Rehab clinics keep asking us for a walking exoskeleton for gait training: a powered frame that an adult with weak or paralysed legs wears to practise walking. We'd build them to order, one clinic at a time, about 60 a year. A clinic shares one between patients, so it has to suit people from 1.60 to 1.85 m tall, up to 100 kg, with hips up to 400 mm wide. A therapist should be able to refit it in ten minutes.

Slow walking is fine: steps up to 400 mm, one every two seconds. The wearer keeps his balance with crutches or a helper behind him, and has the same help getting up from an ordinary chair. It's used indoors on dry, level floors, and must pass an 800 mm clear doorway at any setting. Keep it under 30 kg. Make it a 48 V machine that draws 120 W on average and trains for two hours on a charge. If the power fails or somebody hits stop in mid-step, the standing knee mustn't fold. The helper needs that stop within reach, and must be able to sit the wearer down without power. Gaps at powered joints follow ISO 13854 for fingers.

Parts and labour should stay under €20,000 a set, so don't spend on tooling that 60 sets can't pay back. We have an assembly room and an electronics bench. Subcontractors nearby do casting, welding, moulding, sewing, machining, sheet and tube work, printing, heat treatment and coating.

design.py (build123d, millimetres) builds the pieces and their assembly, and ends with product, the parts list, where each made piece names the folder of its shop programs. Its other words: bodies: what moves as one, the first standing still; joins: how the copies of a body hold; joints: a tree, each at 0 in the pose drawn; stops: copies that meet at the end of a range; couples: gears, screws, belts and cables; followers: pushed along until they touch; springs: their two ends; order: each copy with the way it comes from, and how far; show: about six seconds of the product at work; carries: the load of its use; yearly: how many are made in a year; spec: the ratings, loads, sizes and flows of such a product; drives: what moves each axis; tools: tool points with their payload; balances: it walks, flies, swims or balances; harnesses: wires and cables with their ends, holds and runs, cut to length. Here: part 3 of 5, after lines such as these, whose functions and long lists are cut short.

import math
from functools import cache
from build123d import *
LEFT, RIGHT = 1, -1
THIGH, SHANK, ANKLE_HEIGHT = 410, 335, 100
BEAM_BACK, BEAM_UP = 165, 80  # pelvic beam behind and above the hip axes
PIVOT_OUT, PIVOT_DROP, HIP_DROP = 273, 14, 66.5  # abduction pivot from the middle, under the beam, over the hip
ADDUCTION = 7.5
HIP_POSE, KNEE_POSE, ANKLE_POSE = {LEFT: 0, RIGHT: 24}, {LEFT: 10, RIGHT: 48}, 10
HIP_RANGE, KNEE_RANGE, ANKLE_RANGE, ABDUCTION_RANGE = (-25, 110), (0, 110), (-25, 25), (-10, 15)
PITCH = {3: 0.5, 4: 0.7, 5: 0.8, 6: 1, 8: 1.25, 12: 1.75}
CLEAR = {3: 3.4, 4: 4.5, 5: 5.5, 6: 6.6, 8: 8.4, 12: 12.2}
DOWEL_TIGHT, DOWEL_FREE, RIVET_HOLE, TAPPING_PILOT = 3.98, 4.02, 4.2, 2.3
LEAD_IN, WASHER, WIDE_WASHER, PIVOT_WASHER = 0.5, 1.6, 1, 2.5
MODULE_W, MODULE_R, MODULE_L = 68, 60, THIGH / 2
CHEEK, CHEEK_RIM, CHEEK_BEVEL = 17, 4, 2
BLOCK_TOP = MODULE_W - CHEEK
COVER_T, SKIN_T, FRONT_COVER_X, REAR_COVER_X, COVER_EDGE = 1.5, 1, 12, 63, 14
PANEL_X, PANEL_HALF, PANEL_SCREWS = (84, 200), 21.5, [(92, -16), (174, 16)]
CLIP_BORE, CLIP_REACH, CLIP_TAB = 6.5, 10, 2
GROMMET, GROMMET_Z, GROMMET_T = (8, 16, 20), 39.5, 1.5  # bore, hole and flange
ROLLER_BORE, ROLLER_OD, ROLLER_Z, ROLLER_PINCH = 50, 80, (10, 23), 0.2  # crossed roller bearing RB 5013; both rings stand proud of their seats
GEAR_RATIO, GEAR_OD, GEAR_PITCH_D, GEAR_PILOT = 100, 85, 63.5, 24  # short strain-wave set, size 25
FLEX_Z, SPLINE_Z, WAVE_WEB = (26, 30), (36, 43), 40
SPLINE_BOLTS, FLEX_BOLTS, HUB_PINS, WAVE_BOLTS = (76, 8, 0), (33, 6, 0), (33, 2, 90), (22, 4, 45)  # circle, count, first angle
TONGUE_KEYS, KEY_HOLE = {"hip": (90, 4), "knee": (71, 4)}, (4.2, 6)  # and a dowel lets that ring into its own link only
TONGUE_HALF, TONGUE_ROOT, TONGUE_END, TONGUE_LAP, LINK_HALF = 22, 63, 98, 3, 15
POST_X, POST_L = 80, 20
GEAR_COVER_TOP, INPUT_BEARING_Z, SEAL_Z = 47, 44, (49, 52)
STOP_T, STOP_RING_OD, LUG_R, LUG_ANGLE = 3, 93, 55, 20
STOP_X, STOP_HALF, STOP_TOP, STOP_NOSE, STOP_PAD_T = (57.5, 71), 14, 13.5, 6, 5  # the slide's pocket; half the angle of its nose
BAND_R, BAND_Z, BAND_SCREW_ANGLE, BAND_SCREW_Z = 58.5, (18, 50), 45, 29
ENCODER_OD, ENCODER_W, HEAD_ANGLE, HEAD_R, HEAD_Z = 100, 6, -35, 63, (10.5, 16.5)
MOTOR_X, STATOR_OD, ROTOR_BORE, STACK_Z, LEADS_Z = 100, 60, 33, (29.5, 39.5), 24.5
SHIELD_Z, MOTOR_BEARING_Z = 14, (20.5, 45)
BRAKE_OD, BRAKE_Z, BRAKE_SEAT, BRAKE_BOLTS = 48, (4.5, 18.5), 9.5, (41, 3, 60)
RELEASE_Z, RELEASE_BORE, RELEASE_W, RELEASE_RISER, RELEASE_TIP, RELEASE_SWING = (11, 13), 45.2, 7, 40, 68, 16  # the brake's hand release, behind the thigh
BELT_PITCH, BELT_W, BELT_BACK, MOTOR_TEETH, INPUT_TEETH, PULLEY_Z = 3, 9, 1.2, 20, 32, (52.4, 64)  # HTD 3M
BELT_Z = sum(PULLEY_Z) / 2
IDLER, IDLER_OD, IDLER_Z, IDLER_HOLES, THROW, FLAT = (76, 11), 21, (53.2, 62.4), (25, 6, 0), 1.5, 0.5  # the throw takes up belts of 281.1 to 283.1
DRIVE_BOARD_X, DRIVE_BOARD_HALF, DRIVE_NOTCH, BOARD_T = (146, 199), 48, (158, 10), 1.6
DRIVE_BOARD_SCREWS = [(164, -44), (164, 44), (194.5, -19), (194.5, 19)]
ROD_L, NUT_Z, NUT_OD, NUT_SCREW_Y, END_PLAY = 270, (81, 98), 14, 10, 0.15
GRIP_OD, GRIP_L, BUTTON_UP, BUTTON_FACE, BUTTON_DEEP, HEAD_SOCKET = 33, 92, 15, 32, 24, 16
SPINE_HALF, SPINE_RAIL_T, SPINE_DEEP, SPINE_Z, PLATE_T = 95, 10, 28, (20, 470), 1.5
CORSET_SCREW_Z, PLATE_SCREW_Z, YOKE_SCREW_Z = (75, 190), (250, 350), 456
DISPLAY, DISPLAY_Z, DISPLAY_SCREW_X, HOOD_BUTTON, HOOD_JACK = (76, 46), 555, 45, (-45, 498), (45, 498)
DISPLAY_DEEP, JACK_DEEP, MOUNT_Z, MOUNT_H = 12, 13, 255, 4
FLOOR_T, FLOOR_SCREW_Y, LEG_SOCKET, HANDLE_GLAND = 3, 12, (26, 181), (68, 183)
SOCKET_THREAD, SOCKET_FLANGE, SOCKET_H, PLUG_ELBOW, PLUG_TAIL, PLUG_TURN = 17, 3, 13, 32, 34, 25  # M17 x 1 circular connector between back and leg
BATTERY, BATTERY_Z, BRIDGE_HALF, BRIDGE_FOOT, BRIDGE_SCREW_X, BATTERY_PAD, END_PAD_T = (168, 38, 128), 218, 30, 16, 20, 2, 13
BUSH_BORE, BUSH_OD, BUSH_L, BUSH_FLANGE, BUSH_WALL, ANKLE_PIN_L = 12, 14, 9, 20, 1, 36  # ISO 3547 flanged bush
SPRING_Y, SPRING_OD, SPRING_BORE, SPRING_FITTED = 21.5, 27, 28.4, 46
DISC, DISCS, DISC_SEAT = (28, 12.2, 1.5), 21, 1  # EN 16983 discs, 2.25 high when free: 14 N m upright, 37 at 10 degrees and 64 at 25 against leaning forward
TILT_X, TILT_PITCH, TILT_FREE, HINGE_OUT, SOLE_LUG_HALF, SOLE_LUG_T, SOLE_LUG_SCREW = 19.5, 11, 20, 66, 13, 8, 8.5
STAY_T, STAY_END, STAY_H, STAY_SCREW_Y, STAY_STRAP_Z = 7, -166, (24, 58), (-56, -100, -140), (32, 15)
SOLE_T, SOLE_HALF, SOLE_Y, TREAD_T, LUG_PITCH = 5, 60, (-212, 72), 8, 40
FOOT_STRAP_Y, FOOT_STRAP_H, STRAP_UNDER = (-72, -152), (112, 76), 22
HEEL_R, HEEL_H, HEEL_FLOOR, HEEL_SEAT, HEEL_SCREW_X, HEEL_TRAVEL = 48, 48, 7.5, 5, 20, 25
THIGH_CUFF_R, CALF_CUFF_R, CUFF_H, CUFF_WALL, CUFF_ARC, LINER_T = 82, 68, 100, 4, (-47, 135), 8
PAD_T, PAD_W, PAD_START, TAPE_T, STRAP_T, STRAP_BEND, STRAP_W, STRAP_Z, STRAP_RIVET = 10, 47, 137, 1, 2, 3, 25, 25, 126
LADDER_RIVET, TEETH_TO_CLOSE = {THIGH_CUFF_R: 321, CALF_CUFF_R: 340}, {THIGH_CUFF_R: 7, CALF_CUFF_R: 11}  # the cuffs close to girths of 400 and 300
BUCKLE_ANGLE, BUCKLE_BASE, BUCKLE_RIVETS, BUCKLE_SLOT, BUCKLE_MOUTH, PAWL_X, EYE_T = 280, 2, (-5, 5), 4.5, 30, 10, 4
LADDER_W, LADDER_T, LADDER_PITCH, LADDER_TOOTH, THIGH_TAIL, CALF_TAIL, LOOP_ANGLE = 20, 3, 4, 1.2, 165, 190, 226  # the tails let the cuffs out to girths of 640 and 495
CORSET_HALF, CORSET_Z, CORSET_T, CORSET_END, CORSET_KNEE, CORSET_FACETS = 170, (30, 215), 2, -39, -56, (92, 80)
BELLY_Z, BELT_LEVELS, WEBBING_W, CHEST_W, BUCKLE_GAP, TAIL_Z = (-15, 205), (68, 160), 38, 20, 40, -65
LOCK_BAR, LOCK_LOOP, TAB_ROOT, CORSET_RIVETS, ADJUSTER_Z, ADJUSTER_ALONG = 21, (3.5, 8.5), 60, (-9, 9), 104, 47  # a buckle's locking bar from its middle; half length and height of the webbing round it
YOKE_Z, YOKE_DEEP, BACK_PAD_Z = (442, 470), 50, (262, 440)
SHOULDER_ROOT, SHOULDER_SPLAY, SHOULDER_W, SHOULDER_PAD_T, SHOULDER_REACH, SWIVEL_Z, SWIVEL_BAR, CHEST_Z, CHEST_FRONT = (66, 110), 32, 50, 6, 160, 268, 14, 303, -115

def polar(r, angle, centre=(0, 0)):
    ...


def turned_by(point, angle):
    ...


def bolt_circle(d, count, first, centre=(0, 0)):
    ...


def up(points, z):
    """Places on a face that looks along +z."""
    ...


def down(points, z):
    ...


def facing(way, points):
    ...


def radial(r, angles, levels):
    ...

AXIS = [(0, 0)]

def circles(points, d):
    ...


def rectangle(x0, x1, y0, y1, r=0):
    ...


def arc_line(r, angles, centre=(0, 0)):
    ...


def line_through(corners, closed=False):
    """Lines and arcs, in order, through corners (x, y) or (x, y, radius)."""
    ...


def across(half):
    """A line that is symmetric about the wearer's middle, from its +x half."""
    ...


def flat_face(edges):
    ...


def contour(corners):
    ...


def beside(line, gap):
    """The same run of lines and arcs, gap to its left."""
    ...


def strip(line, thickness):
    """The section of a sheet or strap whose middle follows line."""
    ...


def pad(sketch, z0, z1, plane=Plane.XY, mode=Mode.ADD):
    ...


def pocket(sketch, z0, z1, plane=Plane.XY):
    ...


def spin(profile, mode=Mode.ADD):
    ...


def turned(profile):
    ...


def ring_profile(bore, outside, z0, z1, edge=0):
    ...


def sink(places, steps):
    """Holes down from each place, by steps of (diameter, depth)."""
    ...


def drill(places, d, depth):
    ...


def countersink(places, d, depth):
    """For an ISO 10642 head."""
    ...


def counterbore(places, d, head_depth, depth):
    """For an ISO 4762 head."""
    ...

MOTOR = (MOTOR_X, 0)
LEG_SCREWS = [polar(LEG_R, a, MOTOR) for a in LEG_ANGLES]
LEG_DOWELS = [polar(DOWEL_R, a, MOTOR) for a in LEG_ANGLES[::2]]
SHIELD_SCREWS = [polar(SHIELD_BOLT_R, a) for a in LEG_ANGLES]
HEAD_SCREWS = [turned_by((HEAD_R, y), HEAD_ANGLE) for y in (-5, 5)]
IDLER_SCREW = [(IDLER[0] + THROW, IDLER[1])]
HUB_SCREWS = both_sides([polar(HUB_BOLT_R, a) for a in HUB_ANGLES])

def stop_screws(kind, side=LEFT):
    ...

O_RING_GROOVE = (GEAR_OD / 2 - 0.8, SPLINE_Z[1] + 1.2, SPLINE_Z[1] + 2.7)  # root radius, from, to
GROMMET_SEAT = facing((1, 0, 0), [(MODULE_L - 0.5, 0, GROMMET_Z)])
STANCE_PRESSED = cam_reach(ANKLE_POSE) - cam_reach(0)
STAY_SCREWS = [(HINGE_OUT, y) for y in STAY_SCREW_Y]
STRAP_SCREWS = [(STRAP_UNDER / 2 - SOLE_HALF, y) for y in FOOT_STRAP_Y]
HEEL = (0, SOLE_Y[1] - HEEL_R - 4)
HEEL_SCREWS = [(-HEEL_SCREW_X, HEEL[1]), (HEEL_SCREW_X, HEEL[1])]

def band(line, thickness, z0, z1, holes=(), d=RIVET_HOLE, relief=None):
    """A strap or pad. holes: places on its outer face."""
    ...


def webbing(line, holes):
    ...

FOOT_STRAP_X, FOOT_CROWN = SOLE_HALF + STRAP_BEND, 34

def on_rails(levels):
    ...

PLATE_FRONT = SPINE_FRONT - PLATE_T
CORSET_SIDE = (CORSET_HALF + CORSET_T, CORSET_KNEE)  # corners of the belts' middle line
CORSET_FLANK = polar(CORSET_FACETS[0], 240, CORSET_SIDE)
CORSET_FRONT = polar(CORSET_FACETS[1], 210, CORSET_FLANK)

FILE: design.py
SHOULDER_WAY = SHOULDER_SPLAY - 90
SWIVEL = polar(SHOULDER_REACH - (EYE_T + STRAP_T) / 2, SHOULDER_WAY, SHOULDER_ROOT)


def corset_line():
    return across([(CORSET_HALF, CORSET_END), (CORSET_HALF, PLATE_FRONT - CORSET_T / 2, 72)])


def corset_pad_line():
    return beside(corset_line(), (CORSET_T + PAD_T) / 2)


def corset_screws(y):
    return facing((0, -1, 0), [(x, y, z) for x, z in on_rails(CORSET_SCREW_Z)])


RIVET_FACE, TAB_RIVET_Y, SIDE_RIVET_Z = CORSET_SIDE[0] + STRAP_T / 2, TAB_ROOT - 10, CORSET_Z[1] - 20


def corset_rivets(side):
    """Two for each belt tab and two for the side strap."""
    points = [(TAB_RIVET_Y, z + off) for z in BELT_LEVELS for off in CORSET_RIVETS] + [(SWIVEL[1] + off, SIDE_RIVET_Z) for off in CORSET_RIVETS]
    return facing((side, 0, 0), [(side * RIVET_FACE, y, z) for y, z in points])


LAP = STRAP_T + 0.1  # a free end lies on its own strap


def round_the_bar(bar, heading, out=1):
    """Corners of webbing that comes along heading, goes round a ladder lock's bar on its left (or right) and turns back."""
    reach, rise = LOCK_LOOP
    return [(*polar(out * w, heading + 90, polar(u, heading, bar)), STRAP_BEND) for u, w in ((reach, 0), (reach, rise), (-reach, rise), (-reach, LAP))]


@cache
def make_corset_shell():
    with BuildPart() as shell:
        pad(strip(corset_line(), CORSET_T), *CORSET_Z)
        drill(corset_screws(PLATE_FRONT - CORSET_T), CLEAR[4], CORSET_T)
        drill(corset_rivets(LEFT) + corset_rivets(RIGHT), RIVET_HOLE, STRAP_T + CORSET_T)
    return shell.part


@cache
def make_corset_pad():
    with BuildPart() as cushion:
        pad(strip(corset_pad_line(), PAD_T), *CORSET_Z)
        drill(corset_screws(PLATE_FRONT - CORSET_T - PAD_T), 13, PAD_T)
    return cushion.part


def belt_tab_line():
    """Riveted to the corset and threaded through the buckle; its free end lets the belt out."""
    x, y = CORSET_SIDE
    return line_through([(x, TAB_ROOT), (x, y, 40), *round_the_bar(polar(CORSET_FACETS[0] / 2 - LOCK_BAR, 240, CORSET_SIDE), 240),
                         (x + LAP, y - LAP * math.tan(math.radians(15)), 40 + LAP), (x + LAP, TAB_RIVET_Y - 12)])


def waist_belt_line():
    return across([polar((CORSET_FACETS[0] + BUCKLE_GAP) / 2, 240, CORSET_SIDE), (*CORSET_FLANK, 50), (*CORSET_FRONT, 70)])


def belly_pad_line():
    return beside(waist_belt_line()[2:-2], -(STRAP_T + PAD_T) / 2)


@cache
def make_belt_tab():
    return band(belt_tab_line(), STRAP_T, -WEBBING_W / 2, WEBBING_W / 2, facing((1, 0, 0), [(RIVET_FACE, TAB_RIVET_Y, z) for z in CORSET_RIVETS]))


@cache
def make_waist_belt():
    return band(waist_belt_line(), STRAP_T, -WEBBING_W / 2, WEBBING_W / 2)


@cache
def make_belly_pad():
    with BuildPart() as cushion:
        pad(strip(belly_pad_line(), PAD_T), *BELLY_Z)
        for level, r in ((0, 44), (-1, 20)):
            fillet([e for e in cushion.edges().group_by(Axis.Z)[level] if abs(e.length - PAD_T) < 1e-3], r)
    return cushion.part


def belly_seam_line():
    return beside(belly_pad_line(), (PAD_T + TAPE_T) / 2)


@cache
def make_belly_seam():
    return band(belly_seam_line(), TAPE_T, -4, 4)


def front_strap_line():
    """Sewn to the lower belt; pulled through its ladder lock, it shortens the belly pad. x outward, y up."""
    x = STRAP_T / 2
    return line_through([(x, BELT_LEVELS[0] - WEBBING_W / 2), *round_the_bar((x, ADJUSTER_Z), 90, -1), (x + LAP, TAIL_Z)])


@cache
def make_front_strap():
    return webbing(front_strap_line(), ())


@cache
def make_front_hanger():
    """Sewn to the upper belt; it carries the front strap's ladder lock."""
    with BuildPart() as hanger:
        pad(rectangle(-STRAP_W / 2, STRAP_W / 2, ADJUSTER_Z + 7, BELLY_Z[1], 2), 0, STRAP_T)
    return hanger.part


@cache
def make_back_pad():
    with BuildPart() as cushion:
        pad(rectangle(12 - SPINE_HALF, SPINE_HALF - 12, *BACK_PAD_Z, 20), 0, PAD_T)
    return cushion.part


YOKE_INSERTS = [(side * SHOULDER_ROOT[0], SHOULDER_ROOT[1]) for side in (LEFT, RIGHT)]


@cache
def make_shoulder_yoke():
    half, front = SPINE_HALF + 8, PLATE_FRONT - YOKE_DEEP
    with BuildPart() as yoke:
        pad(contour([(half, PLATE_FRONT, 3), (-half, PLATE_FRONT, 3), (-half, front, 30), (-40, front, 20), (0, front + 18, 50), (40, front, 20), (half, front, 30)]), *YOKE_Z)
        counterbore(facing((0, -1, 0), [(x, front, z) for x, z in on_rails([YOKE_SCREW_Z])]), 4, YOKE_DEEP - 10, YOKE_DEEP)
        half_room = [(80, PLATE_FRONT - 3, 5), (80, front + 4, 8), (42, front + 4, 15)]
        pocket(contour([*half_room, (0, front + 22, 45), *((-x, y, r) for x, y, r in reversed(half_room))]) - circles(YOKE_INSERTS, 16), YOKE_Z[0], YOKE_Z[1] - 6)
        drill(up(YOKE_INSERTS, YOKE_Z[1]), 6, 10)  # heat-set inserts M5
    return yoke.part


def shoulder_line():
    top = YOKE_Z[1] + STRAP_T / 2
    return line_through([(-12, top), (SHOULDER_REACH + 55, top, 85), (SHOULDER_REACH, CHEST_Z + 28, 60), (SHOULDER_REACH, SWIVEL_Z + 8)])


@cache
def make_shoulder_strap():
    with BuildPart() as strap:
        pad(strip(shoulder_line(), STRAP_T), -SHOULDER_W / 2, SHOULDER_W / 2)
        drill(facing((0, -1, 0), [(0, YOKE_Z[1], 0)]), CLEAR[5], STRAP_T)
    return strap.part


def shoulder_pad_line():
    return beside(shoulder_line()[1:3], -(STRAP_T + SHOULDER_PAD_T) / 2)


@cache
def make_shoulder_pad():
    return band(shoulder_pad_line(), SHOULDER_PAD_T, -SHOULDER_W / 2 - 3, SHOULDER_W / 2 + 3)


def side_strap_line():
    """Riveted to the corset and threaded through the swivel's ladder lock; its hanging end tightens the shoulder strap."""
    x, outer, clear = SWIVEL[0] - (EYE_T + STRAP_T) / 2, CORSET_SIDE[0], CORSET_SIDE[0] + 6
    return line_through([(outer, CORSET_Z[1] - 33), (outer, CORSET_Z[1] + 3, 10), (x, SWIVEL_Z - 33, 10), *round_the_bar((x, SWIVEL_Z - SWIVEL_BAR), 90, -1),
                         (x + LAP, SWIVEL_Z - 30, 6), (clear, CORSET_Z[1] + 6, 10), (clear, TAIL_Z + 20)])


@cache
def make_side_strap():
    return band(side_strap_line(), STRAP_T, -WEBBING_W / 2, WEBBING_W / 2, facing((1, 0, 0), [(RIVET_FACE, SIDE_RIVET_Z, z) for z in CORSET_RIVETS]))


def chest_line(*end):
    middle = polar(SHOULDER_REACH + STRAP_T, SHOULDER_WAY, SHOULDER_ROOT)
    return line_through([polar(SHOULDER_W / 2, SHOULDER_SPLAY, middle), (*polar(-SHOULDER_W / 2 - 10, SHOULDER_SPLAY, middle), 30), (85, CHEST_FRONT, 70), *end])

def chest_strap_line():
    return chest_line((BUCKLE_GAP / 2, CHEST_FRONT))


def chest_tab_line():
    return chest_line(*round_the_bar((LOCK_BAR, CHEST_FRONT), 180), (95, CHEST_FRONT - LAP))


@cache
def make_chest_strap():
    return band(chest_strap_line(), STRAP_T, -CHEST_W / 2, CHEST_W / 2)


@cache
def make_chest_tab():
    return band(chest_tab_line(), STRAP_T, -CHEST_W / 2, CHEST_W / 2)


# ======== Bought parts ========
def key_socket(across_flats, top, depth):
    pocket(contour([polar(across_flats / math.sqrt(3), 60 * k) for k in range(6)]), top - depth, top)


def shank(d, length):
    return [(d / 2, -length, 0.1 * d), (0, -length)]


@cache
def make_cap_screw(d, length):
    head, key = {3: (5.5, 2.5), 4: (7, 3), 5: (8.5, 4), 6: (10, 5), 8: (13, 6), 12: (18, 10)}[d]
    with BuildPart() as screw:
        spin([(0, d), (head / 2, d, 0.1 * d), (head / 2, 0), (d / 2, 0), *shank(d, length)])
        key_socket(key, d, 0.55 * d)
    return screw.part


SMALL_KEY = {3: 2, 4: 2.5, 5: 3, 6: 4}


@cache
def make_button_screw(d, length):
    r, h = {3: 5.7, 4: 7.6, 5: 9.5, 6: 10.5}[d] / 2, 0.55 * d
    with BuildPart() as screw:
        revolve(Plane.XZ * contour([(0, h), (0.62 * r, h, 0.4 * r), (r, 0.15 * h), (r, 0), (d / 2, 0), (d / 2, 0.1 * d - length), (0.4 * d, -length), (0, -length)]), Axis.Z)
        key_socket(SMALL_KEY[d], h, 0.6 * h)
    return screw.part


@cache
def make_countersunk_screw(d, length):
    with BuildPart() as screw:
        spin([(0, 0), (1.12 * d, 0), (d / 2, -0.62 * d), *shank(d, length)])
        key_socket(SMALL_KEY[d], 0, 0.44 * d)
    return screw.part


@cache
def make_set_screw(d, length):
    with BuildPart() as screw:
        spin([(0, 0), (d / 2, 0), *shank(d, length)])
        key_socket(d / 2, 0, d / 2)
    return screw.part


SHOULDER_SCREW_D = 8  # shoulder diameter, h8
SHOULDER_SCREW_L = 10  # shoulder length, +0.25 / 0
SHOULDER_SCREW_M = 6  # thread, major diameter
SHOULDER_SCREW_PITCH = 1  # thread pitch
SHOULDER_SCREW_B = 11  # thread length below the shoulder, neck included
SHOULDER_SCREW_NECK = 4.58  # neck diameter between thread and shoulder
SHOULDER_SCREW_NECKW = 2.6  # neck length, without thread
SHOULDER_SCREW_RELIEF = 2  # grinding relief under the head, where the shoulder doesn't guide
SHOULDER_SCREW_HEAD = 13  # head diameter
SHOULDER_SCREW_K = 5.5  # head height
SHOULDER_SCREW_HEX = 4  # hexagon socket, across flats
SHOULDER_SCREW_SOCKET = 3.3  # socket depth


def make_shoulder_screw_screw():
    down = (Align.CENTER, Align.CENTER, Align.MAX)
    with BuildPart() as screw:
        with Locations((0, 0, SHOULDER_SCREW_L + SHOULDER_SCREW_K)):
            Cylinder(SHOULDER_SCREW_HEAD / 2, SHOULDER_SCREW_K, align=down)
        chamfer(screw.edges().group_by(Axis.Z)[-1], 0.04 * SHOULDER_SCREW_HEAD)
        with BuildSketch(Plane.XY.offset(SHOULDER_SCREW_L + SHOULDER_SCREW_K)):
            RegularPolygon(SHOULDER_SCREW_HEX / 2, 6, major_radius=False)
        extrude(amount=-SHOULDER_SCREW_SOCKET, mode=Mode.SUBTRACT)
        with Locations((0, 0, SHOULDER_SCREW_L)):
            Cylinder(0.47 * SHOULDER_SCREW_D, SHOULDER_SCREW_RELIEF, align=down)
        with Locations((0, 0, SHOULDER_SCREW_L - SHOULDER_SCREW_RELIEF)):
            Cylinder(SHOULDER_SCREW_D / 2, SHOULDER_SCREW_L - SHOULDER_SCREW_RELIEF, align=down)  # the ground shoulder
        chamfer(screw.edges().group_by(Axis.Z)[0], 0.03 * SHOULDER_SCREW_D)
        Cylinder(SHOULDER_SCREW_NECK / 2, SHOULDER_SCREW_NECKW, align=down)
        with Locations((0, 0, -SHOULDER_SCREW_NECKW)):
            Cylinder(SHOULDER_SCREW_M / 2, SHOULDER_SCREW_B - SHOULDER_SCREW_NECKW, align=down)  # the thread, at its major diameter
        chamfer(screw.edges().group_by(Axis.Z)[0], 0.6 * SHOULDER_SCREW_PITCH)
    return screw.part


@cache
def make_tapping_screw(d, length):
    with BuildPart() as screw:
        spin([(0, 2.4), (2.75, 2.4, 1), (2.75, 0), (d / 2, 0), (d / 2, 0.8 * d - length), (0.3, -length), (0, -length)])
        for turn in (0, 90):
            pocket(Rot(0, 0, turn) * rectangle(-1.4, 1.4, -0.35, 0.35), 1.1, 2.4)
    return screw.part


@cache
def make_dowel(d, length):
    return turned(ring_profile(0, d, 0, length, 0.1 * d))


@cache
def make_rivet(d, grip):
    return turned([(0, 0.6 * d), (0.5 * d, 0.45 * d), (0.875 * d, 0), (d / 2, 0), (d / 2, -grip), (0.875 * d, -grip), (0.5 * d, -grip - 0.45 * d), (0, -grip - 0.6 * d)])


@cache
def make_insert(d, length):
    return turned(ring_profile(d, d + 1, -length, 0))


@cache
def make_ring(bore, outside, width, edge=0):
    """Washers, rings, sleeves and standoffs."""
    return turned(ring_profile(bore, outside, 0, width, edge))


@cache
def make_ball_bearing(bore, outside, width):
    with BuildPart() as bearing:
        spin(ring_profile(bore, outside, 0, width, 0.3))
        for z in (0, width - 0.3):
            spin(ring_profile(bore + 0.32 * (outside - bore), outside - 0.3 * (outside - bore), z, z + 0.3), Mode.SUBTRACT)
    return bearing.part


@cache
def make_bearing_ring(bore, outside, width, inner):
    gap = bore + 0.32 * (outside - bore)
    return turned(ring_profile(*((bore, gap) if inner else (gap + 0.1, outside)), 0, width, 0.3))


@cache
def make_ankle_bush():
    """Sold oversize; it takes its size from the housing."""
    bore, r, end = BUSH_BORE / 2 + 0.02, BUSH_OD / 2 + 0.02, BUSH_WALL - BUSH_L
    return turned([(bore, end, 0.3), (r, end, 0.4), (r, 0), (BUSH_FLANGE / 2, 0), (BUSH_FLANGE / 2, BUSH_WALL), (bore, BUSH_WALL, 0.5)])


@cache
def make_stance_spring():
    """Discs in series on a hardened washer, pressed as the leaning shank holds them; drawn as one"""
    outside, inside, thickness = DISC[0] / 2, DISC[1] / 2, DISC[2]
    pitch = (SPRING_FITTED - STANCE_PRESSED - DISC_SEAT) / DISCS
    with BuildPart() as stack:
        spin(ring_profile(DISC[1], DISC[0], 0, SPRING_FITTED - STANCE_PRESSED))
        for k in range(DISCS + 1):
            z, (shut, gaping) = DISC_SEAT + k * pitch, ((outside - 0.5, inside), (inside + 0.5, outside))[k % 2]
            spin([(shut, z), (gaping, z + pitch - thickness), (gaping, z - (pitch - thickness) * (k > 0))], Mode.SUBTRACT)
    return stack.part


@cache
def make_lock_nut(d):
    flats, hexagon, height = {4: (7, 3.2, 5), 8: (13, 6.8, 9.2)}[d]
    with BuildPart() as nut:
        pad(contour([polar(flats / math.sqrt(3), 60 * k) for k in range(6)]), 0, hexagon)
        spin([(0, hexagon), (0.47 * flats, hexagon), (0.47 * flats, height, 0.1 * d), (0, height)])
        drill(up(AXIS, height), d, height)
    return nut.part


@cache
def make_width_screw():
    return turned(ring_profile(0, 8, -ROD_L, 0, 0.6))


@cache
def make_lip_seal():
    """As sold: the lip is smaller than its shaft, and the rim larger than its seat."""
    return turned([(5.85, 1), (6.5, 0.5), (7.1, 2), (7.9, 2), (7.9, 0), (9.1, 0, 0.3), (9.1, 3, 0.3), (6.6, 3)])


@cache
def make_o_ring():
    with BuildPart() as ring:
        Torus(O_RING_GROOVE[0] + 0.5, 0.5)
    return ring.part


def roller_track(gap):
    r, z = (ROLLER_BORE + ROLLER_OD) / 4 + gap, sum(ROLLER_Z) / 2
    return [(r, ROLLER_Z[0]), (r, z - 3), (r + 3, z), (r, z + 3), (r, ROLLER_Z[1])]


@cache
def make_roller_inner_ring():
    return turned([(ROLLER_BORE / 2, ROLLER_Z[0], 0.6), *roller_track(-0.1), (ROLLER_BORE / 2, ROLLER_Z[1], 0.6)])


@cache
def make_roller_outer_ring():
    return turned([(ROLLER_OD / 2, ROLLER_Z[0], 0.6), *roller_track(0.1), (ROLLER_OD / 2, ROLLER_Z[1], 0.6)])


@cache
def make_circular_spline():
    with BuildPart() as ring:
        spin(ring_profile(GEAR_PITCH_D + 0.2, GEAR_OD, *SPLINE_Z, 0.4))
        drill(up(bolt_circle(*SPLINE_BOLTS), SPLINE_Z[1]), CLEAR[3], 7)
    return ring.part


@cache
def make_flexspline():
    """It comes with undersize pin holes. Bolted on its own hub, it is reamed in line with the hub's holes and washed; the two stay a pair."""
    r, (low, high) = GEAR_PITCH_D / 2 - 0.1, FLEX_Z
    with BuildPart() as cup:
        spin([(GEAR_PILOT / 2, low, 0.3), (21.5, low), (21.5, low + 1), (r, low + 1, 1.5), (r, SPLINE_Z[1]), (r - 0.8, SPLINE_Z[1]), (r - 0.8, low + 1.8, 1), (21.5, low + 1.8), (21.5, high), (GEAR_PILOT / 2, high)])
        drill(up(bolt_circle(*FLEX_BOLTS), high), CLEAR[5], high - low)
        drill(up(bolt_circle(*HUB_PINS), high), 5.02, high - low)
    return cup.part


@cache
def make_wave_generator():
    r, low, high = GEAR_PITCH_D / 2 - 1, SPLINE_Z[0], SPLINE_Z[1] - 0.5
    with BuildPart() as plug:
        spin([(7, low), (r, low, 0.4), (r, high), (r - 1.5, high), (r - 1.5, high - 2), (r - 5, high - 2), (r - 5, high), (20, high), (20, WAVE_WEB), (7, WAVE_WEB, 0.4)])
        pad(circles(bolt_circle(2 * r - 6.5, 23, 0), 3.2), high - 2, high - 0.6)  # the thin bearing's balls
        drill(up(bolt_circle(*WAVE_BOLTS), WAVE_WEB), 3, WAVE_WEB - low)
    return plug.part


@cache
def make_stator():
    r, (low, high) = STATOR_OD / 2, STACK_Z
    with BuildPart() as stator:
        spin([(21.5, low), (22.8, low), (22.8, low - 4.5), (15, low - 4.5), (15, low - 6.5), (r - 1.8, low - 6.5), (r - 1.8, low), (r, low), (r, high), (r - 1.8, high), (r - 1.8, high + 4.5, 1.5), (22.8, high + 4.5, 1.5), (22.8, high), (21.5, high)])
        pocket(Sketch([Rot(0, 0, 20 * k + 10) * rectangle(21, r - 1, -0.5, 0.5) for k in range(18)]), high, high + 5)  # gaps between the coils
    return stator.part


@cache
def make_rotor():
    with BuildPart() as rotor:
        spin(ring_profile(ROTOR_BORE, 41.8, *STACK_Z, 0.3))
        pocket(Sketch([Rot(0, 0, 18 * k) * rectangle(19.5, 22, -0.4, 0.4) for k in range(20)]), *STACK_Z)  # gaps between the magnets
    return rotor.part


def release_lugs(swing):
    return Sketch([contour([polar(r, a + way * (5 + swing / 2)) for r, way in ((10, -1), (30, -1), (30, 1), (10, 1))]) for a in (0, 180)])


@cache
def make_brake_release():
    """Clicked over, its cam ring lifts the armature without power. The controller tries each brake before it walks."""
    low, high = RELEASE_Z
    with BuildPart() as lever:
        pad(circles(AXIS, BRAKE_OD + 4) - circles(AXIS, RELEASE_BORE), low, high)
        pocket(release_lugs(RELEASE_SWING) & circles(AXIS, BRAKE_OD + 0.2), low, high)
        level = (low + high) / 2
        arm = line_through([(BRAKE_OD / 2, level), (RELEASE_RISER + 1, level, 2.5), (RELEASE_RISER + 1, MODULE_W / 2, 2.5), (RELEASE_TIP - RELEASE_W / 2, MODULE_W / 2)])
        pad(strip(arm, high - low), -RELEASE_W / 2, RELEASE_W / 2, Plane.YZ)
        pad(circles([(0, RELEASE_TIP - RELEASE_W / 2)], RELEASE_W), (MODULE_W - high + low) / 2, (MODULE_W + high - low) / 2)
    return lever.part


@cache
def make_brake_body():
    low, high = BRAKE_Z
    with BuildPart() as body:
        spin([(6, low), (BRAKE_OD / 2, low, 0.5), (BRAKE_OD / 2, high, 0.5), (6, high), (6, high - 1.5), (17, high - 1.5), (17, high - 3.7), (6, high - 3.7)])
        sink(down(bolt_circle(*BRAKE_BOLTS), low), [(6, 0), (6, BRAKE_SEAT - low), (3.2, BRAKE_SEAT - low), (3.2, high - low)])
        pocket(circles(AXIS, BRAKE_OD + 2) - circles(AXIS, RELEASE_BORE - 0.1) - release_lugs(0), RELEASE_Z[0] - 0.05, RELEASE_Z[1] + 0.05)
    return body.part


@cache
def make_brake_disc():
    high = BRAKE_Z[1]
    with BuildPart() as disc:
        spin([(3, 11), (5.5, 11), (5.5, high - 3.6), (16.5, high - 3.6), (16.5, high - 1.6), (3, high - 1.6)])
        pad(rectangle(3.02 - FLAT, 4, -2.5, 2.5), 11, high - 1.6)
    return disc.part


def pulley_radius(teeth):
    return teeth * BELT_PITCH / (2 * math.pi) - 0.38


@cache
def make_pulley(teeth, bore):
    r, (low, high) = pulley_radius(teeth), PULLEY_Z
    with BuildPart() as pulley:
        spin([(bore / 2, low, 0.3), (r + 2, low), (r + 2, low + 0.8), (r, low + 0.8), (r, high - 0.8), (r + 2, high - 0.8), (r + 2, high), (bore / 2, high)])
        pocket(circles(bolt_circle(2 * r - 0.6, teeth, 0), 1.9), low + 0.8, high - 0.8)
        drill(radial(r, [0], [BELT_Z]), 3, r)
    return pulley.part


@cache
def make_belt():
    wheels = [(Vector(0, 0), pulley_radius(INPUT_TEETH)), (Vector(*MOTOR), pulley_radius(MOTOR_TEETH)), (Vector(*IDLER), -IDLER_OD / 2 - BELT_BACK)]
    spans, line = [], []
    for (a, ra), (b, rb) in zip(wheels, wheels[1:] + wheels[:1]):
        outward = (b - a).normalized().rotate(Axis.Z, -math.degrees(math.acos((ra - rb) / (b - a).length)))
        spans.append(Edge.make_line(a + outward * ra, b + outward * rb))
    for span, following in zip(spans, spans[1:] + spans[:1]):
        line += [span, Edge.make_tangent_arc(span @ 1, span % 1, following @ 0)]
    teeth = [span @ (s / span.length) for span in spans for s in range(8, int(span.length) - 7, BELT_PITCH)]  # teeth in mesh are left out
    with BuildPart() as belt:
        with BuildSketch(Plane.XY.offset(BELT_Z)):
            add(flat_face(beside(line, -BELT_BACK)))
            add(flat_face(line), mode=Mode.SUBTRACT)
            add(circles(teeth, 1.9))
        extrude(amount=BELT_W / 2, both=True)
    return belt.part


@cache
def make_read_head():
    with BuildPart() as head:
        pad(Rot(0, 0, HEAD_ANGLE) * rectangle(ENCODER_OD / 2 + 0.5, HEAD_R + 4, -9, 9, 1), *HEAD_Z)
        countersink(up(HEAD_SCREWS, HEAD_Z[1]), 3, 6)
    return head.part


@cache
def make_lever(stud):
    with BuildPart() as lever:
        for x, z, w, h in ((0, 15, 5, 4), (18, 20, 4.5, 3.4), (40, 26, 5.5, 3.4), (63, 30, 6, 3)):
            with BuildSketch(Plane((x, 0, z), x_dir=(0, 1, 0), z_dir=(1, 0, 0))):
                RectangleRounded(2 * w, 2 * h, 2)
        loft(ruled=True)
        spin([(0, 22), (7.5, 22, 1.5), (8.5, 5), (5.5, 5), (5.5, 0), (3, 0), *shank(6, stud)])
    return lever.part


@cache
def make_knob():
    with BuildPart() as knob:
        spin([(0, 14), (12, 14, 2.5), (12, 4, 1), (7, 4), (7, 0), (3, 0), *shank(6, 16)])
        pocket(circles(bolt_circle(25, 16, 0), 2.4), 4, 14)
        key_socket(5, 14, 4)
    return knob.part


@cache
def make_cable_clip():
    """Origin under the screw; the cable runs along x."""
    r = CLIP_BORE / 2 + 1
    with BuildPart() as clip:
        pad(circles([(-CLIP_REACH, r)], 2 * r), -5, 5, Plane.YZ)
        pad(contour([(-5, -CLIP_REACH), (5, -CLIP_REACH), (5, 5, 4), (-5, 5, 4)]), 0, CLIP_TAB)
        pocket(circles([(-CLIP_REACH, r)], CLIP_BORE), -5, 5, Plane.YZ)
        drill(up(AXIS, CLIP_TAB), 4.3, CLIP_TAB)
    return clip.part


@cache
def make_tie_mount():
    with BuildPart() as mount:
        pad(rectangle(-9, 9, -9, 9, 2), 0, 1.2)
        pad(rectangle(-3, 3, -4.5, 4.5), 1.2, MOUNT_H)
        pocket(rectangle(-4, 4, -2.2, 2.2), 1.2, MOUNT_H - 1.2)
    return mount.part


@cache
def make_clip_post():
    with BuildPart() as post:
        pad(contour([polar(4, 60 * k) for k in range(6)]), 0, POST_L)
        spin([(0, 0), (2, 0), *shank(4, 8)])
        drill(up(AXIS, POST_L), 4, 9)
    return post.part


GLANDS = {8: (1, 3, 13)}  # thread: pitch, bore as tightened, height


@cache
def make_gland(d):
    _, bore, height = GLANDS[d]
    with BuildPart() as gland:
        spin([(0, height), (d / 2 + 1, height, 2), (d / 2 + 1, 0), (d / 2, 0), (d / 2, -6, 0.5), (0, -6)])
        for z0, z1 in ((0, 3), (5, height - 4)):
            pad(contour([polar((d + 3) / math.sqrt(3), 60 * k) for k in range(6)]), z0, z1)
        sink(up(AXIS, height), [(bore, 0), (bore, 8), (d - 3.5, 10), (d - 3.5, height + 6)])
    return gland.part


@cache
def make_leg_socket():
    r = SOCKET_THREAD / 2
    with BuildPart() as socket:
        spin([(0, SOCKET_FLANGE), (r - 1.5, SOCKET_FLANGE), (r - 1.5, SOCKET_H, 0.5), (r, SOCKET_H, 0.5), (r, -FLOOR_T - 2, 0.5), (0, -FLOOR_T - 2)])
        pad(contour([polar(20 / math.sqrt(3), 60 * k) for k in range(6)]), 0, SOCKET_FLANGE)
    return socket.part


@cache
def make_leg_plug():
    """Coupling nut, elbow and cable clamp are drawn as one"""
    r, tail = SOCKET_THREAD / 2, [(0, PLUG_ELBOW)]
    with BuildPart() as plug:
        spin([(0, SOCKET_H), (r, SOCKET_H), (r, SOCKET_FLANGE + 2), (10.5, SOCKET_FLANGE + 2, 0.5), (10.5, 20, 1), (8, 20), (8, PLUG_ELBOW + 8, 3), (0, PLUG_ELBOW + 8)])
        pocket(circles(bolt_circle(22, 12, 0), 2), SOCKET_FLANGE, 20)
        pad(circles(tail, 12), 0, PLUG_TAIL, Plane.YZ)
        pad(contour([polar(14 / math.sqrt(3), 60 * k, tail[0]) for k in range(6)]), PLUG_TAIL - 11, PLUG_TAIL - 3, Plane.YZ)
    return plug.part


@cache
def make_grommet():
    bore, hole, flange = (d / 2 for d in GROMMET)
    return turned([(bore, 0, 0.8), (flange, 0, 0.4), (flange, -1), (hole, -1), (hole, -1 - GROMMET_T), (flange, -1 - GROMMET_T), (flange, -2 - GROMMET_T, 0.4), (bore, -2 - GROMMET_T, 0.8)])


@cache
def make_button(head, rise):
    return turned([(0, rise), (head / 2, rise, 1.5), (head / 2, 3), (11, 3), (11, 0), (8, 0), (8, -10), (7, -10), (7, -BUTTON_DEEP), (0, -BUTTON_DEEP)])


@cache
def make_panel_nut(d):
    with BuildPart() as nut:
        pad(contour([polar((d + 3) / math.sqrt(3), 60 * k) for k in range(6)]), 0, 3)
        drill(up(AXIS, 3), d, 3)
    return nut.part


@cache
def make_blanking_plug(bore, head, rise):
    r = bore / 2
    rib = [(r, -1.2), (r + 0.3, -1.2), (r - 0.2, -3)]
    with BuildPart() as cap:
        revolve(Plane.XZ * contour([(0, rise), (head / 2, rise, 0.9 * rise), (head / 2, 0), (r, 0), *rib, (r - 1.5, -3), (r - 1.5, rise - 2), (0, rise - 2)]), Axis.Z)
    return cap.part


@cache
def make_charge_socket():
    return turned([(0, -7), (2.8, -7), (2.8, 2), (5, 2), (5, 0), (4, 0), (4, -8), (3.25, -8), (3.25, -JACK_DEEP), (0, -JACK_DEEP)])


@cache
def make_display():
    w, h = DISPLAY[0] / 2, DISPLAY[1] / 2
    with BuildPart() as display:
        pad(rectangle(-DISPLAY_SCREW_X - 5, DISPLAY_SCREW_X + 5, -h - 4, h + 4, 4), 0, 2)
        pad(rectangle(-w, w, -h, h), -DISPLAY_DEEP, 0)
        pocket(rectangle(3 - w, w - 3, 3 - h, h - 3), 1.5, 2)
        drill(up([(-DISPLAY_SCREW_X, 0), (DISPLAY_SCREW_X, 0)], 2), 3.2, 2)
    return display.part


@cache
def make_battery():
    with BuildPart() as pack:
        pad(rectangle(-BATTERY[0] / 2, BATTERY[0] / 2, -BATTERY[2] / 2, BATTERY[2] / 2), 0, BATTERY[1])
        fillet(pack.edges(), 5)
    return pack.part


@cache
def make_ratchet_buckle():
    """The ladder strap comes in from +x, under the sprung pawl; the lever's toothed drum draws it on."""
    top, half = BUCKLE_SLOT + LADDER_T, LADDER_W / 2 + 0.5
    with BuildPart() as buckle:  # frame, lever and pawl are drawn shut and as one
        pad(contour([(-20, 0), (20, 0), (22, 7, 2), (8, 16, 8), (-24, 14, 2)]), -15, 15, Plane.XZ)
        pocket(rectangle(-30, 30, -half, half), BUCKLE_BASE, top + 0.3)
        pocket(rectangle(-16, 4, -9, 9, 5), top, 17)
        pad(rectangle(PAWL_X - 4, PAWL_X + 4, -half, half), BUCKLE_BASE, BUCKLE_SLOT)
        pad(contour([(PAWL_X, top + 1), (PAWL_X, top - LADDER_TOOTH), (PAWL_X + LADDER_PITCH, top + 1)]), -half, half, Plane.XZ)
        pad(circles([(PAWL_X + 2, top + 2.5), (-18, top + 2.5)], 3), -16, 16, Plane.XZ)  # pins of pawl and lever
        sink(up([(0, y) for y in BUCKLE_RIVETS], 17), [(7.5, 0), (7.5, 17 - BUCKLE_BASE), (RIVET_HOLE, 17 - BUCKLE_BASE), (RIVET_HOLE, 17)])
    return buckle.part


LADDER_RISE = BUCKLE_SLOT + LADDER_T / 2


def ladder_strap(taut, tail, hole, to_close=4):
    """Runs clockwise from its hole to the pawl, and on as a loose tail; the teeth's steep flanks face the pawl."""
    way, top, to_pawl = Wire(taut + tail), LADDER_T / 2, sum(edge.length for edge in taut)
    notch = contour([(0, top - LADDER_TOOTH), (0, top + 0.4), (0.2 - LADDER_PITCH, top + 0.4)])
    shares = [(to_pawl + s) / way.length for s in range(-to_close * LADDER_PITCH, int(way.length - to_pawl) - 6, LADDER_PITCH)]
    with BuildPart() as strap:
        pad(strip(taut + tail, LADDER_T) - [Plane(way @ t, x_dir=way % t, z_dir=(0, 0, 1)) * notch for t in shares], -LADDER_W / 2, LADDER_W / 2)
        drill(hole, RIVET_HOLE, LADDER_T)
    return strap.part


@cache
def make_cuff_ladder(r, end):
    on_shell, face = r + CUFF_WALL + LADDER_T / 2, r + CUFF_WALL + STRAP_T
    raised, lying = face + LADDER_RISE, face + LADDER_T / 2
    at_rivet, at_buckle = (lambda *p: turned_by((on_shell, *p), LADDER_RIVET[r])), (lambda *p: turned_by((raised, *p), BUCKLE_ANGLE))
    lands = BUCKLE_ANGLE - math.degrees(math.atan(BUCKLE_MOUTH / raised) + math.acos(lying / math.hypot(raised, BUCKLE_MOUTH)))
    return ladder_strap(line_through([at_rivet(9), at_rivet(-10, 10), at_buckle(BUCKLE_MOUTH, 10), at_buckle(PAWL_X)]),
                        line_through([at_buckle(PAWL_X), at_buckle(-BUCKLE_MOUTH, 10), polar(lying, lands)]) + arc_line(lying, (lands, end)), radial(on_shell + LADDER_T / 2, [LADDER_RIVET[r]], [0]), TEETH_TO_CLOSE[r])


STAY_FACE = HINGE_OUT + STAY_T / 2


@cache
def make_foot_ladder(height, screw):
    x, top = -STAY_FACE - LADDER_T / 2, height + STRAP_T / 2 + LADDER_RISE
    return ladder_strap(line_through([(x, screw - 9), (x, top - 33, 25), (-FOOT_CROWN, top, 25), (-PAWL_X, top)]),
                        line_through([(-PAWL_X, top), (FOOT_CROWN, top, 22), (SOLE_HALF, top - 28)]), facing((-1, 0, 0), [(x - LADDER_T / 2, screw, 0)]))


def ladder_lock(width, plane):
    """Slots round a locking bar at the plane's origin; the webbing comes from -x, and its free end is nipped under the end bar."""
    reach, rise, half = LOCK_LOOP[0], LOCK_LOOP[1] - STRAP_T, width / 2 + 0.3
    pocket(rectangle(-reach - STRAP_BEND, reach + 1.5, -half, half), 0, 10, plane)
    pocket(rectangle(-12, 0, -half, half), 0, LAP, plane)
    pad(rectangle(1 - reach, reach - 1, LAP, rise, STRAP_T), -half, half, Plane(plane.origin, x_dir=plane.x_dir, z_dir=-plane.y_dir))


BUCKLE_SEAM, PRONG_Z = -12, (1.5, 6.5)


def prongs(width):
    """Their barbs spring out into the socket's side windows."""
    half = width / 2
    one = [(BUCKLE_SEAM, half - 3), (6, half - 3), (6, half - 1), (-1, half + 2.5, 2), (-5, half + 2.5), (-5, half + 1), (BUCKLE_SEAM, half + 1)]
    return Sketch([contour([(x, side * y, *r) for x, y, *r in one]) for side in (-1, 1)])


@cache
def make_buckle_plug(width):
    """The half of a side-release buckle that has the ladder lock."""
    half = width / 2 + 3
    with BuildPart() as buckle:
        pad(rectangle(-31, BUCKLE_SEAM, -half, half, 1.5), 0, 8)
        pad(prongs(width), *PRONG_Z)
        ladder_lock(width, Plane((-LOCK_BAR, 0, 0)))
    return buckle.part


@cache
def make_buckle_socket(width):
    half = width / 2 + 3
    with BuildPart() as buckle:
        pad(rectangle(BUCKLE_SEAM, 31, -half, half, 1.5), 0, 8)
        pocket(rectangle(23, 27, -width / 2, width / 2), 0, 8)
        pocket(rectangle(BUCKLE_SEAM, 18, 2 - half, half - 2), *PRONG_Z)
        for side in (-1, 1):
            pocket(contour([(-5, side * half), (-5, side * (half - 5), 3), (5, side * (half - 5), 6), (10, side * half)]), 0, 8)
    return buckle.part


@cache
def make_strap_adjuster():
    with BuildPart() as adjuster:
        pad(rectangle(-10, 20, -16, 16, 3), 0, 6)
        pocket(rectangle(11, 15, -STRAP_W / 2, STRAP_W / 2), 0, 6)
        ladder_lock(STRAP_W, Plane.XY)
    return adjuster.part


@cache
def make_swivel_eye():
    """Upper half of a strap swivel; the strap lies on its +x face."""
    with BuildPart() as eye:
        pad(rectangle(-WEBBING_W / 2 - 3, WEBBING_W / 2 + 3, 4, 20, 4), -EYE_T / 2, EYE_T / 2, Plane.YZ)
        pocket(rectangle(-WEBBING_W / 2, WEBBING_W / 2, 9, 13), -EYE_T, EYE_T, Plane.YZ)
        pad(circles(AXIS, 10), 0, 5)
    return eye.part


@cache
def make_swivel_lock():
    """Its lower half, a ladder lock that faces +x."""
    with BuildPart() as lock:
        pad(rectangle(-WEBBING_W / 2 - 3, WEBBING_W / 2 + 3, -SWIVEL_BAR - 10, -4, 2), -EYE_T / 2, EYE_T, Plane.YZ)
        ladder_lock(WEBBING_W, Plane((-EYE_T / 2, 0, -SWIVEL_BAR), x_dir=(0, 0, 1), z_dir=(1, 0, 0)))
        pad(circles(AXIS, 10), -5, 0)
    return lock.part


# ======== Putting it together: every copy's place, body and step ========
# Screws in metal and the bearing nuts get medium threadlocker, but for the levers, knobs, heel, tilt, ankle stop and abduction screws, which are set to each wearer.
COPIES, BODIES, JOINS, JOINTS, STOPS, COUPLES, FOLLOWERS, DRIVES, SPRINGS = {}, {"back": []}, [], [], [], [], [], [], []
SIDES = {LEFT: "left", RIGHT: "right"}
HERE, ABOVE, BELOW, FLIPPED = [Pos()], (0, 0, 1), (0, 0, -1), {LEFT: Pos(), RIGHT: Rot(180, 0, 0)}


def point(frame, *at):
    return [round(v, 3) for v in (frame * Pos(*at)).position]


def direction(frame, *way):
    return [round(v, 6) for v in (frame * Pos(*way)).position - frame.position]


def seen_from_outside(side):
    """x down, z outward."""
    return Plane((0, 0, 0), x_dir=(0, 0, -1), z_dir=(side, 0, 0)).location


class Bench:
    """A sub-assembly in a frame of its own, with its steps in order."""

    def __init__(self, name, body, frame):
        self.name, self.body, self.frame, self.steps, self.copies = name, body, frame, [], {}

    def __getitem__(self, piece):
        return self.copies[piece][-1]

    def fit(self, piece, places=HERE, way=None, travel=70, body=None, join=(), together=False, **words):
        """Copies come along way, or else along their own z. join: (copy, how) pairs."""
        steps = {}
        for place in places:
            COPIES.setdefault(piece, []).append(self.frame * place)
            name = f"{piece}-{len(COPIES[piece])}"
            self.copies.setdefault(piece, []).append(name)
            BODIES.setdefault(body or self.body, []).append(name)
            JOINS.extend([name, *pair] for pair in join)
            steps.setdefault(tuple(direction(self.frame, *way) if way else direction(self.frame * place, *ABOVE)), []).append(name)
        for source, names in steps.items():
            if together:
                self.steps[-1]["put"] += names
            else:
                self.steps.append({"put": names, **(words or ({"from": source, "travel": travel} if self.steps else {}))})
        return name

    def bearing(self, size, place, way, housing, turns_with):
        self.fit(f"Bearing {size} outer ring", [place], way, join=[(housing, "press")])
        return self.fit(f"Bearing {size} inner ring", [place], body=turns_with, together=True)

    def take(self, other, way, travel=70):
        """Fits another bench's work, which comes along way in its own frame."""
        self.steps += [{"group": other.name, "steps": other.steps}, {"put": ["@" + other.name], **({"from": direction(other.frame, *way), "travel": travel} if self.steps else {})}]
        for piece, names in other.copies.items():
            self.copies.setdefault(piece, []).extend(names)


def joint(name, kind, on, moves, frame, axis, span=None, **words):
    JOINTS.append({"name": name, "type": kind, "on": on, "moves": moves, "at": point(frame), "axis": direction(frame, *axis), **({"range": list(span)} if span else {}), **words})


def index_screw(name, on, place, d, lift, **words):
    """A screw that pins a setting, on a body of the same name. Gives the turns that take it out."""
    turn = 360 * math.ceil(lift / PITCH[d])
    joint(name, "screw", on, name, place, ABOVE, (0, turn), pitch=PITCH[d], comes_out=True, **words)
    return {name: turn}


def leg_raised(side):
    return {f"{SIDES[side]} hip": 55 - HIP_POSE[side]}  # a leg is set with the exoskeleton seated and its foot off the floor


def leg_frames(side, pelvis):
    """Hip, thigh, shank and foot, each with x across the wearer and z up its length."""
    hip = pelvis * Pos(side * PIVOT_OUT, 0, BEAM_UP - PIVOT_DROP) * Rot(0, side * ADDUCTION, 0) * Pos(0, 0, -HIP_DROP)
    thigh = hip * Rot(-HIP_POSE[side], 0, 0)
    shank = thigh * Pos(0, 0, -THIGH) * Rot(KNEE_POSE[side], 0, 0)
    return hip, thigh, shank, shank * Pos(0, 0, -SHANK) * Rot(-ANKLE_POSE, 0, 0)


PELVIS = Pos(0, 0, ANKLE_HEIGHT - leg_frames(LEFT, Pos())[3].position.Z)  # the left sole stands on the floor
JOINT_RATED, JOINT_PEAK, JOINT_SPEED = 47, 110, 148  # N m, N m, degrees a second: 0.5 N m and 4000 rpm through 161.6 to 1, limited by the reducer
MODULES, PODS, LEGS, SOLES = {}, {}, {}, []


def build_motor(name, housing, frame, rear):
    turning, axis = f"{name} motor", Pos(*MOTOR)
    motor = Bench(f"{name} motor unit", housing, frame)
    block = motor.fit("Motor block")
    motor.fit("Dowel 4x12", up(LEG_DOWELS, BLOCK_TOP - 7) + down(LEG_DOWELS, CHEEK + 7), join=[(block, "press")])
    upper = motor.bearing(688, axis * Pos(Z=MOTOR_BEARING_Z[1]), BELOW, block, turning)
    shield = Bench(f"{name} shield", housing, frame * axis)
    lower = shield.bearing(688, Pos(Z=MOTOR_BEARING_Z[0]), ABOVE, shield.fit("Motor shield"), turning)
    rotor = Bench(f"{name} rotor", turning, frame * axis)
    shaft = rotor.fit("Motor shaft", join=[(upper, "press"), (lower, "press")])
    rotor.fit("Motor rotor", way=BELOW, join=[(shaft, "glue")])
    rotor.fit("Motor encoder ring", [Pos(Z=STACK_Z[0] - 3)], BELOW, join=[(shaft, "glue")])
    motor.take(rotor, BELOW)
    motor.fit("Motor stator", [axis], BELOW, join=[(block, "glue")])
    motor.take(shield, BELOW)
    motor.fit("Button screw M3x8", [axis * place for place in down(SHIELD_SCREWS, SHIELD_Z)])
    motor.fit("Brake body", [axis], BELOW)
    motor.fit("Brake disc", [axis], body=turning, together=True)
    release = f"{name} brake release"
    pair = [motor.fit("Brake release", [axis * Rot(0, 0, 90 - 90 * rear - RELEASE_SWING / 2)], body=release, together=True), motor["Brake body"]]
    joint(release, "hinge", housing, release, frame * axis * Pos(Z=sum(RELEASE_Z) / 2), ABOVE, (0, RELEASE_SWING), holds_by=pair)
    STOPS.extend({"joint": release, "at": at, "between": pair} for at in (0, RELEASE_SWING))
    motor.fit("Cap screw M3x12", down(bolt_circle(*BRAKE_BOLTS, MOTOR), BRAKE_SEAT))
    motor.fit("Motor pulley", [axis], body=turning, join=[(shaft, "glue")])  # retaining compound backs each pulley's set screw
    motor.fit("Set screw M3x4", [axis * radial(4 - FLAT + 4, [0], [BELT_Z])[0]], body=turning)
    return motor

def build_module(side, kind, housing, link, frame, tongue):
    """A hip or knee drive. frame lies on its housing, tongue on its output ring."""
    name = f"{SIDES[side]} {kind}"
    turning = f"{name} input"
    ring = Bench(f"{name} output", link, tongue)
    output, (key_x, key_y) = ring.fit(f"{name.capitalize()} output ring"), TONGUE_KEYS[kind]
    ring.fit("Dowel 4x12", up([(key_x, side * key_y)], MODULE_W / 2 + TONGUE_LAP - 7), join=[(output, "press")])
    ring.fit("Joint encoder ring", [Pos(Z=ROLLER_Z[0] + 0.5)], BELOW, join=[(output, "glue")])
    ring.fit("Roller bearing outer ring", way=BELOW, join=[(output, "press")])
    ring.fit("Roller bearing inner ring", body=housing, together=True)
    ring.fit(f"{kind.title()} stop ring", [Pos(Z=ROLLER_Z[0] - STOP_T / 2) * FLIPPED[side]], BELOW)
    ring.fit("Button screw M3x10", down(stop_screws(kind, side), ROLLER_Z[0] - STOP_T))
    ring.fit("Guard band")
    ring.fit("Button screw M3x10", radial(BAND_R - 5, (-BAND_SCREW_ANGLE, BAND_SCREW_ANGLE), [BAND_SCREW_Z]))

    module = Bench(f"{name} module", housing, frame)
    cheek = module.fit("Gear cheek")
    module.fit("Stop slide")
    module.fit("Stop pad", [Pos(sum(STOP_X) / 2) * Rot(0, 0, turn) for turn in (0, 180)], join=[(cheek, "glue"), (module["Stop slide"], "glue")])
    hub = module.fit("Hub", join=[(ring["Roller bearing inner ring"], "press")])
    module.fit("Dowel 5x30", up(bolt_circle(*HUB_PINS), 0), join=[(hub, "press")])
    module.fit("Countersunk screw M6x16", down(HUB_SCREWS, 0))
    lower = module.bearing(688, Pos(Z=FLEX_Z[1] - 5), ABOVE, hub, turning)
    module.take(ring, ABOVE)
    module.fit("Bearing nut")
    module.fit("Flexspline")
    module.fit("Cap screw M5x16", up(bolt_circle(*FLEX_BOLTS), FLEX_Z[1]))
    on_ring = frame.inverse() * tongue
    module.fit("Circular spline", [on_ring], body=link)

    cover = Bench(f"{name} gear cover", link, tongue)
    upper = cover.bearing(6801, Pos(Z=INPUT_BEARING_Z), BELOW, cover.fit("Gear cover"), turning)
    cover.fit("Lip seal", [Pos(Z=SEAL_Z[0])], join=[(cover["Gear cover"], "press")])
    cover.fit("O-ring", [Pos(Z=sum(O_RING_GROOVE[1:]) / 2)])
    wave = Bench(f"{name} wave generator", turning, frame)
    wave.fit("Wave generator")
    wave.fit("Input shaft", join=[(lower, "press"), (upper, "press")])
    wave.fit("Button screw M3x6", up(bolt_circle(*WAVE_BOLTS), WAVE_WEB + 2))
    module.take(wave, ABOVE)
    module.take(cover, ABOVE)
    module.fit("Hub plug", down(AXIS, 0), join=[(hub, "press")])  # until now an anvil has backed the input shaft and its bearing through this bore
    module.fit("Sealing screw", [on_ring * place for place in up(bolt_circle(*SPLINE_BOLTS), GEAR_COVER_TOP)], body=link)
    module.fit("Input pulley", body=turning, join=[(module["Input shaft"], "glue")])
    module.fit("Set screw M3x4", radial(5 - FLAT + 4, [0], [BELT_Z]), body=turning)
    module.fit("Encoder read head", path=[direction(frame, *polar(8.5, HEAD_ANGLE), 0), direction(frame, 0, 0, 70)])
    module.fit("Countersunk screw M3x12", up(HEAD_SCREWS, HEAD_Z[1]))

    module.take(build_motor(name, housing, frame, side if kind == "hip" else -side), ABOVE)
    module.fit("Countersunk screw M5x25", down(LEG_SCREWS, 0))
    module.fit("Timing belt", in_place="wound")  # endless: it is slipped over the flanges before the idler goes in
    eccentric = module.fit("Idler eccentric", [Pos(*IDLER)])
    for z in (IDLER_Z[0], BELT_Z):  # each is one piece, though its outer ring turns with the belt
        module.fit("Idler bearing", [Pos(*IDLER, z)], join=[(eccentric, "press")])
    module.fit("Button screw M4x16", up(IDLER_SCREW, IDLER_Z[1]))
    module.fit("Drive board", [Pos(Z=CHEEK)])
    module.fit("Button screw M3x8", up(DRIVE_BOARD_SCREWS, CHEEK + BOARD_T))
    module.fit("End wall")

    sense, span, pose, ends = (-side, HIP_RANGE, HIP_POSE[side], (link, housing)) if kind == "hip" else (side, KNEE_RANGE, KNEE_POSE[side], (housing, link))
    joint(name, "hinge", *ends, frame * Pos(Z=MODULE_W / 2), (0, 0, sense), [a - pose for a in span])
    joint(turning, "hinge", housing, turning, frame * Pos(Z=WAVE_WEB), (0, 0, side))
    joint(f"{name} motor", "hinge", housing, f"{name} motor", frame * Pos(*MOTOR, MODULE_W / 2), (0, 0, side))
    COUPLES.append({"follows": turning, "drive": name, "ratio": GEAR_RATIO + 1, "between": [module["Wave generator"], module["Circular spline"]], "unit": True})
    COUPLES.append({"follows": f"{name} motor", "drive": turning, "ratio": INPUT_TEETH / MOTOR_TEETH, "between": [module["Motor pulley"], module["Input pulley"]], "belt": module["Timing belt"]})
    DRIVES.append({"joint": name, "by": [module["Motor stator"], module["Motor rotor"]], "rated": JOINT_RATED, "peak": JOINT_PEAK, "speed": JOINT_SPEED, "brake": True})
    MODULES[side, kind] = module
    return module


def shut_module(leg, side, kind):
    """Follows the ready-made cables, whose plugs pass the bare holes; the slit grommet then goes round the thigh link."""
    module = MODULES[side, kind]
    module.steps = leg.steps
    module.fit("Grommet", GROMMET_SEAT, join=[(module["End wall"], "snap")], path=[direction(module.frame, -8, 0, 0), direction(module.frame, 0, 0, 70)])
    cheek = module.fit("Belt cheek")
    module.fit("Countersunk screw M5x25", up(LEG_SCREWS, MODULE_W))
    module.fit("Hub plug", up(AXIS, MODULE_W), join=[(cheek, "press")])
    module.fit("Side panel", [Pos(Z=MODULE_W)])
    module.fit(*(("Cable hood", HERE) if kind == "hip" else ("Side panel", [Pos(Z=-SKIN_T)])), BELOW)
    module.fit("Button screw M3x5", up(PANEL_SCREWS, MODULE_W + SKIN_T) + down(PANEL_SCREWS, -COVER_T if kind == "hip" else -SKIN_T))
    return cheek


def rivet_buckle(bench, place):
    buckle = bench.fit("Ratchet buckle", [place])
    bench.fit("Short rivet", [place * Pos(0, y, BUCKLE_BASE) for y in BUCKLE_RIVETS], join=[(buckle, "stake")])


def rivet_strap(bench, rivet, places, body=None):
    bench.fit("Wide washer M4", places, travel=20, body=body)
    bench.fit(rivet, [place * Pos(Z=WIDE_WASHER) for place in places], travel=20, body=body)


def line_cuff(bench, size, r, body, shell):
    """Straps, pads and liner of the cuff shell that lies at shell."""
    for z in (-STRAP_Z, STRAP_Z):
        closure = Bench(f"{body} strap at {z}", body, bench.frame * shell * Pos(Z=z))
        strap = closure.fit(f"{size} strap")
        rivet_buckle(closure, radial(r + CUFF_WALL + STRAP_T, [BUCKLE_ANGLE], [0])[0] * Rot(0, 0, 90))
        cushion = closure.fit(f"{size} pad", join=[(strap, "glue")])
        if size == "Thigh":
            closure.fit("Tail loop", [radial(r + CUFF_WALL, [LOOP_ANGLE], [0])[0] * Rot(90, 0, 0)], (*polar(1, LOOP_ANGLE), 0), join=[(cushion, "glue")])
        closure.fit(f"{size} ladder strap", in_place="threaded")
        bench.take(closure, (0, 0, z / STRAP_Z))
        for rivet, angle, thickness in zip(("Rivet", "Long rivet"), (STRAP_RIVET, LADDER_RIVET[r]), (STRAP_T, LADDER_T)):
            rivet_strap(bench, rivet, [shell * place for place in radial(r + CUFF_WALL + thickness, [angle], [z])], body)
    bench.fit(f"{size} liner", [shell], travel=110, body=body, join=[(bench[f"{size} cuff shell"], "glue")])
    bench.fit(f"{size} sizing pad", [shell], travel=110, body=body, join=[(bench[f"{size} liner"], "glue")])  # on peelable tape: it comes out for a stouter limb


def build_sole(side, frame):
    name = SIDES[side]
    body, handed = f"{name} sole", lambda points: [(side * x, y) for x, y in points]
    sole = Bench(f"{name} sole unit", body, frame)
    plate = sole.fit(f"{name.title()} footplate")
    SOLES.append((plate, frame))
    sole.fit("Foot stay", [Pos(side * HINGE_OUT) * Plane.YZ.location], ABOVE)
    sole.fit("Countersunk screw M4x12", down(handed(STAY_SCREWS), -SOLE_T / 2))
    cup = sole.fit("Heel cup", [Pos(*HEEL, SOLE_T / 2)], body=f"{name} heel")
    lock = sole.fit("Button screw M4x10", up(HEEL_SCREWS, SOLE_T / 2 + HEEL_SEAT))
    place = Pos(*HEEL, SOLE_T / 2 + HEEL_SEAT)
    sole.fit("Button screw M4x10", [place], body=f"{name} heel lock")
    freed = index_screw(f"{name} heel lock", body, frame * place, 4, 10.5)
    joint(f"{name} foot length", "slide", body, f"{name} heel", frame * Pos(*HEEL, SOLE_T / 2), (0, 1, 0), (-HEEL_TRAVEL, 0), holds_by=[cup, plate], after=freed)
    STOPS.extend({"joint": f"{name} foot length", "at": at, "between": [lock, cup]} for at in (-HEEL_TRAVEL, 0))
    sole.fit("Tread", [Pos(Z=-SOLE_T / 2 - TREAD_T)], BELOW, join=[(plate, "glue")])
    for size, (x, y), height, z in zip(("Instep", "Toe"), handed(STRAP_SCREWS), FOOT_STRAP_H, STAY_STRAP_Z):
        closure = Bench(f"{name} {size.lower()} closure", body, frame * Pos(Y=y) * Rot(0, 0, 90 - 90 * side))
        strap = closure.fit(f"{size} strap", [Rot(90, 0, 0)])
        rivet_buckle(closure, Pos(Z=height + STRAP_T / 2))
        closure.fit(f"{size} pad", [Rot(90, 0, 0)], BELOW, 20, join=[(strap, "glue")])
        sole.take(closure, (-1, 0, 0), 40)
        sole.fit(f"{size} ladder strap", [Pos(Y=y) * Rot(90, 90 + 90 * side, 0)], in_place="threaded")
        ends = down([(x, y)], -SOLE_T / 2 - STRAP_T) + facing((side, 0, 0), [(side * (STAY_FACE + LADDER_T), y, z)])
        sole.fit("Wide washer M4", ends, travel=20)
        for screw, place in zip(("Button screw M4x8", "Button screw M4x10"), ends):
            sole.fit(screw, [place * Pos(Z=WIDE_WASHER)], travel=20)
    return sole
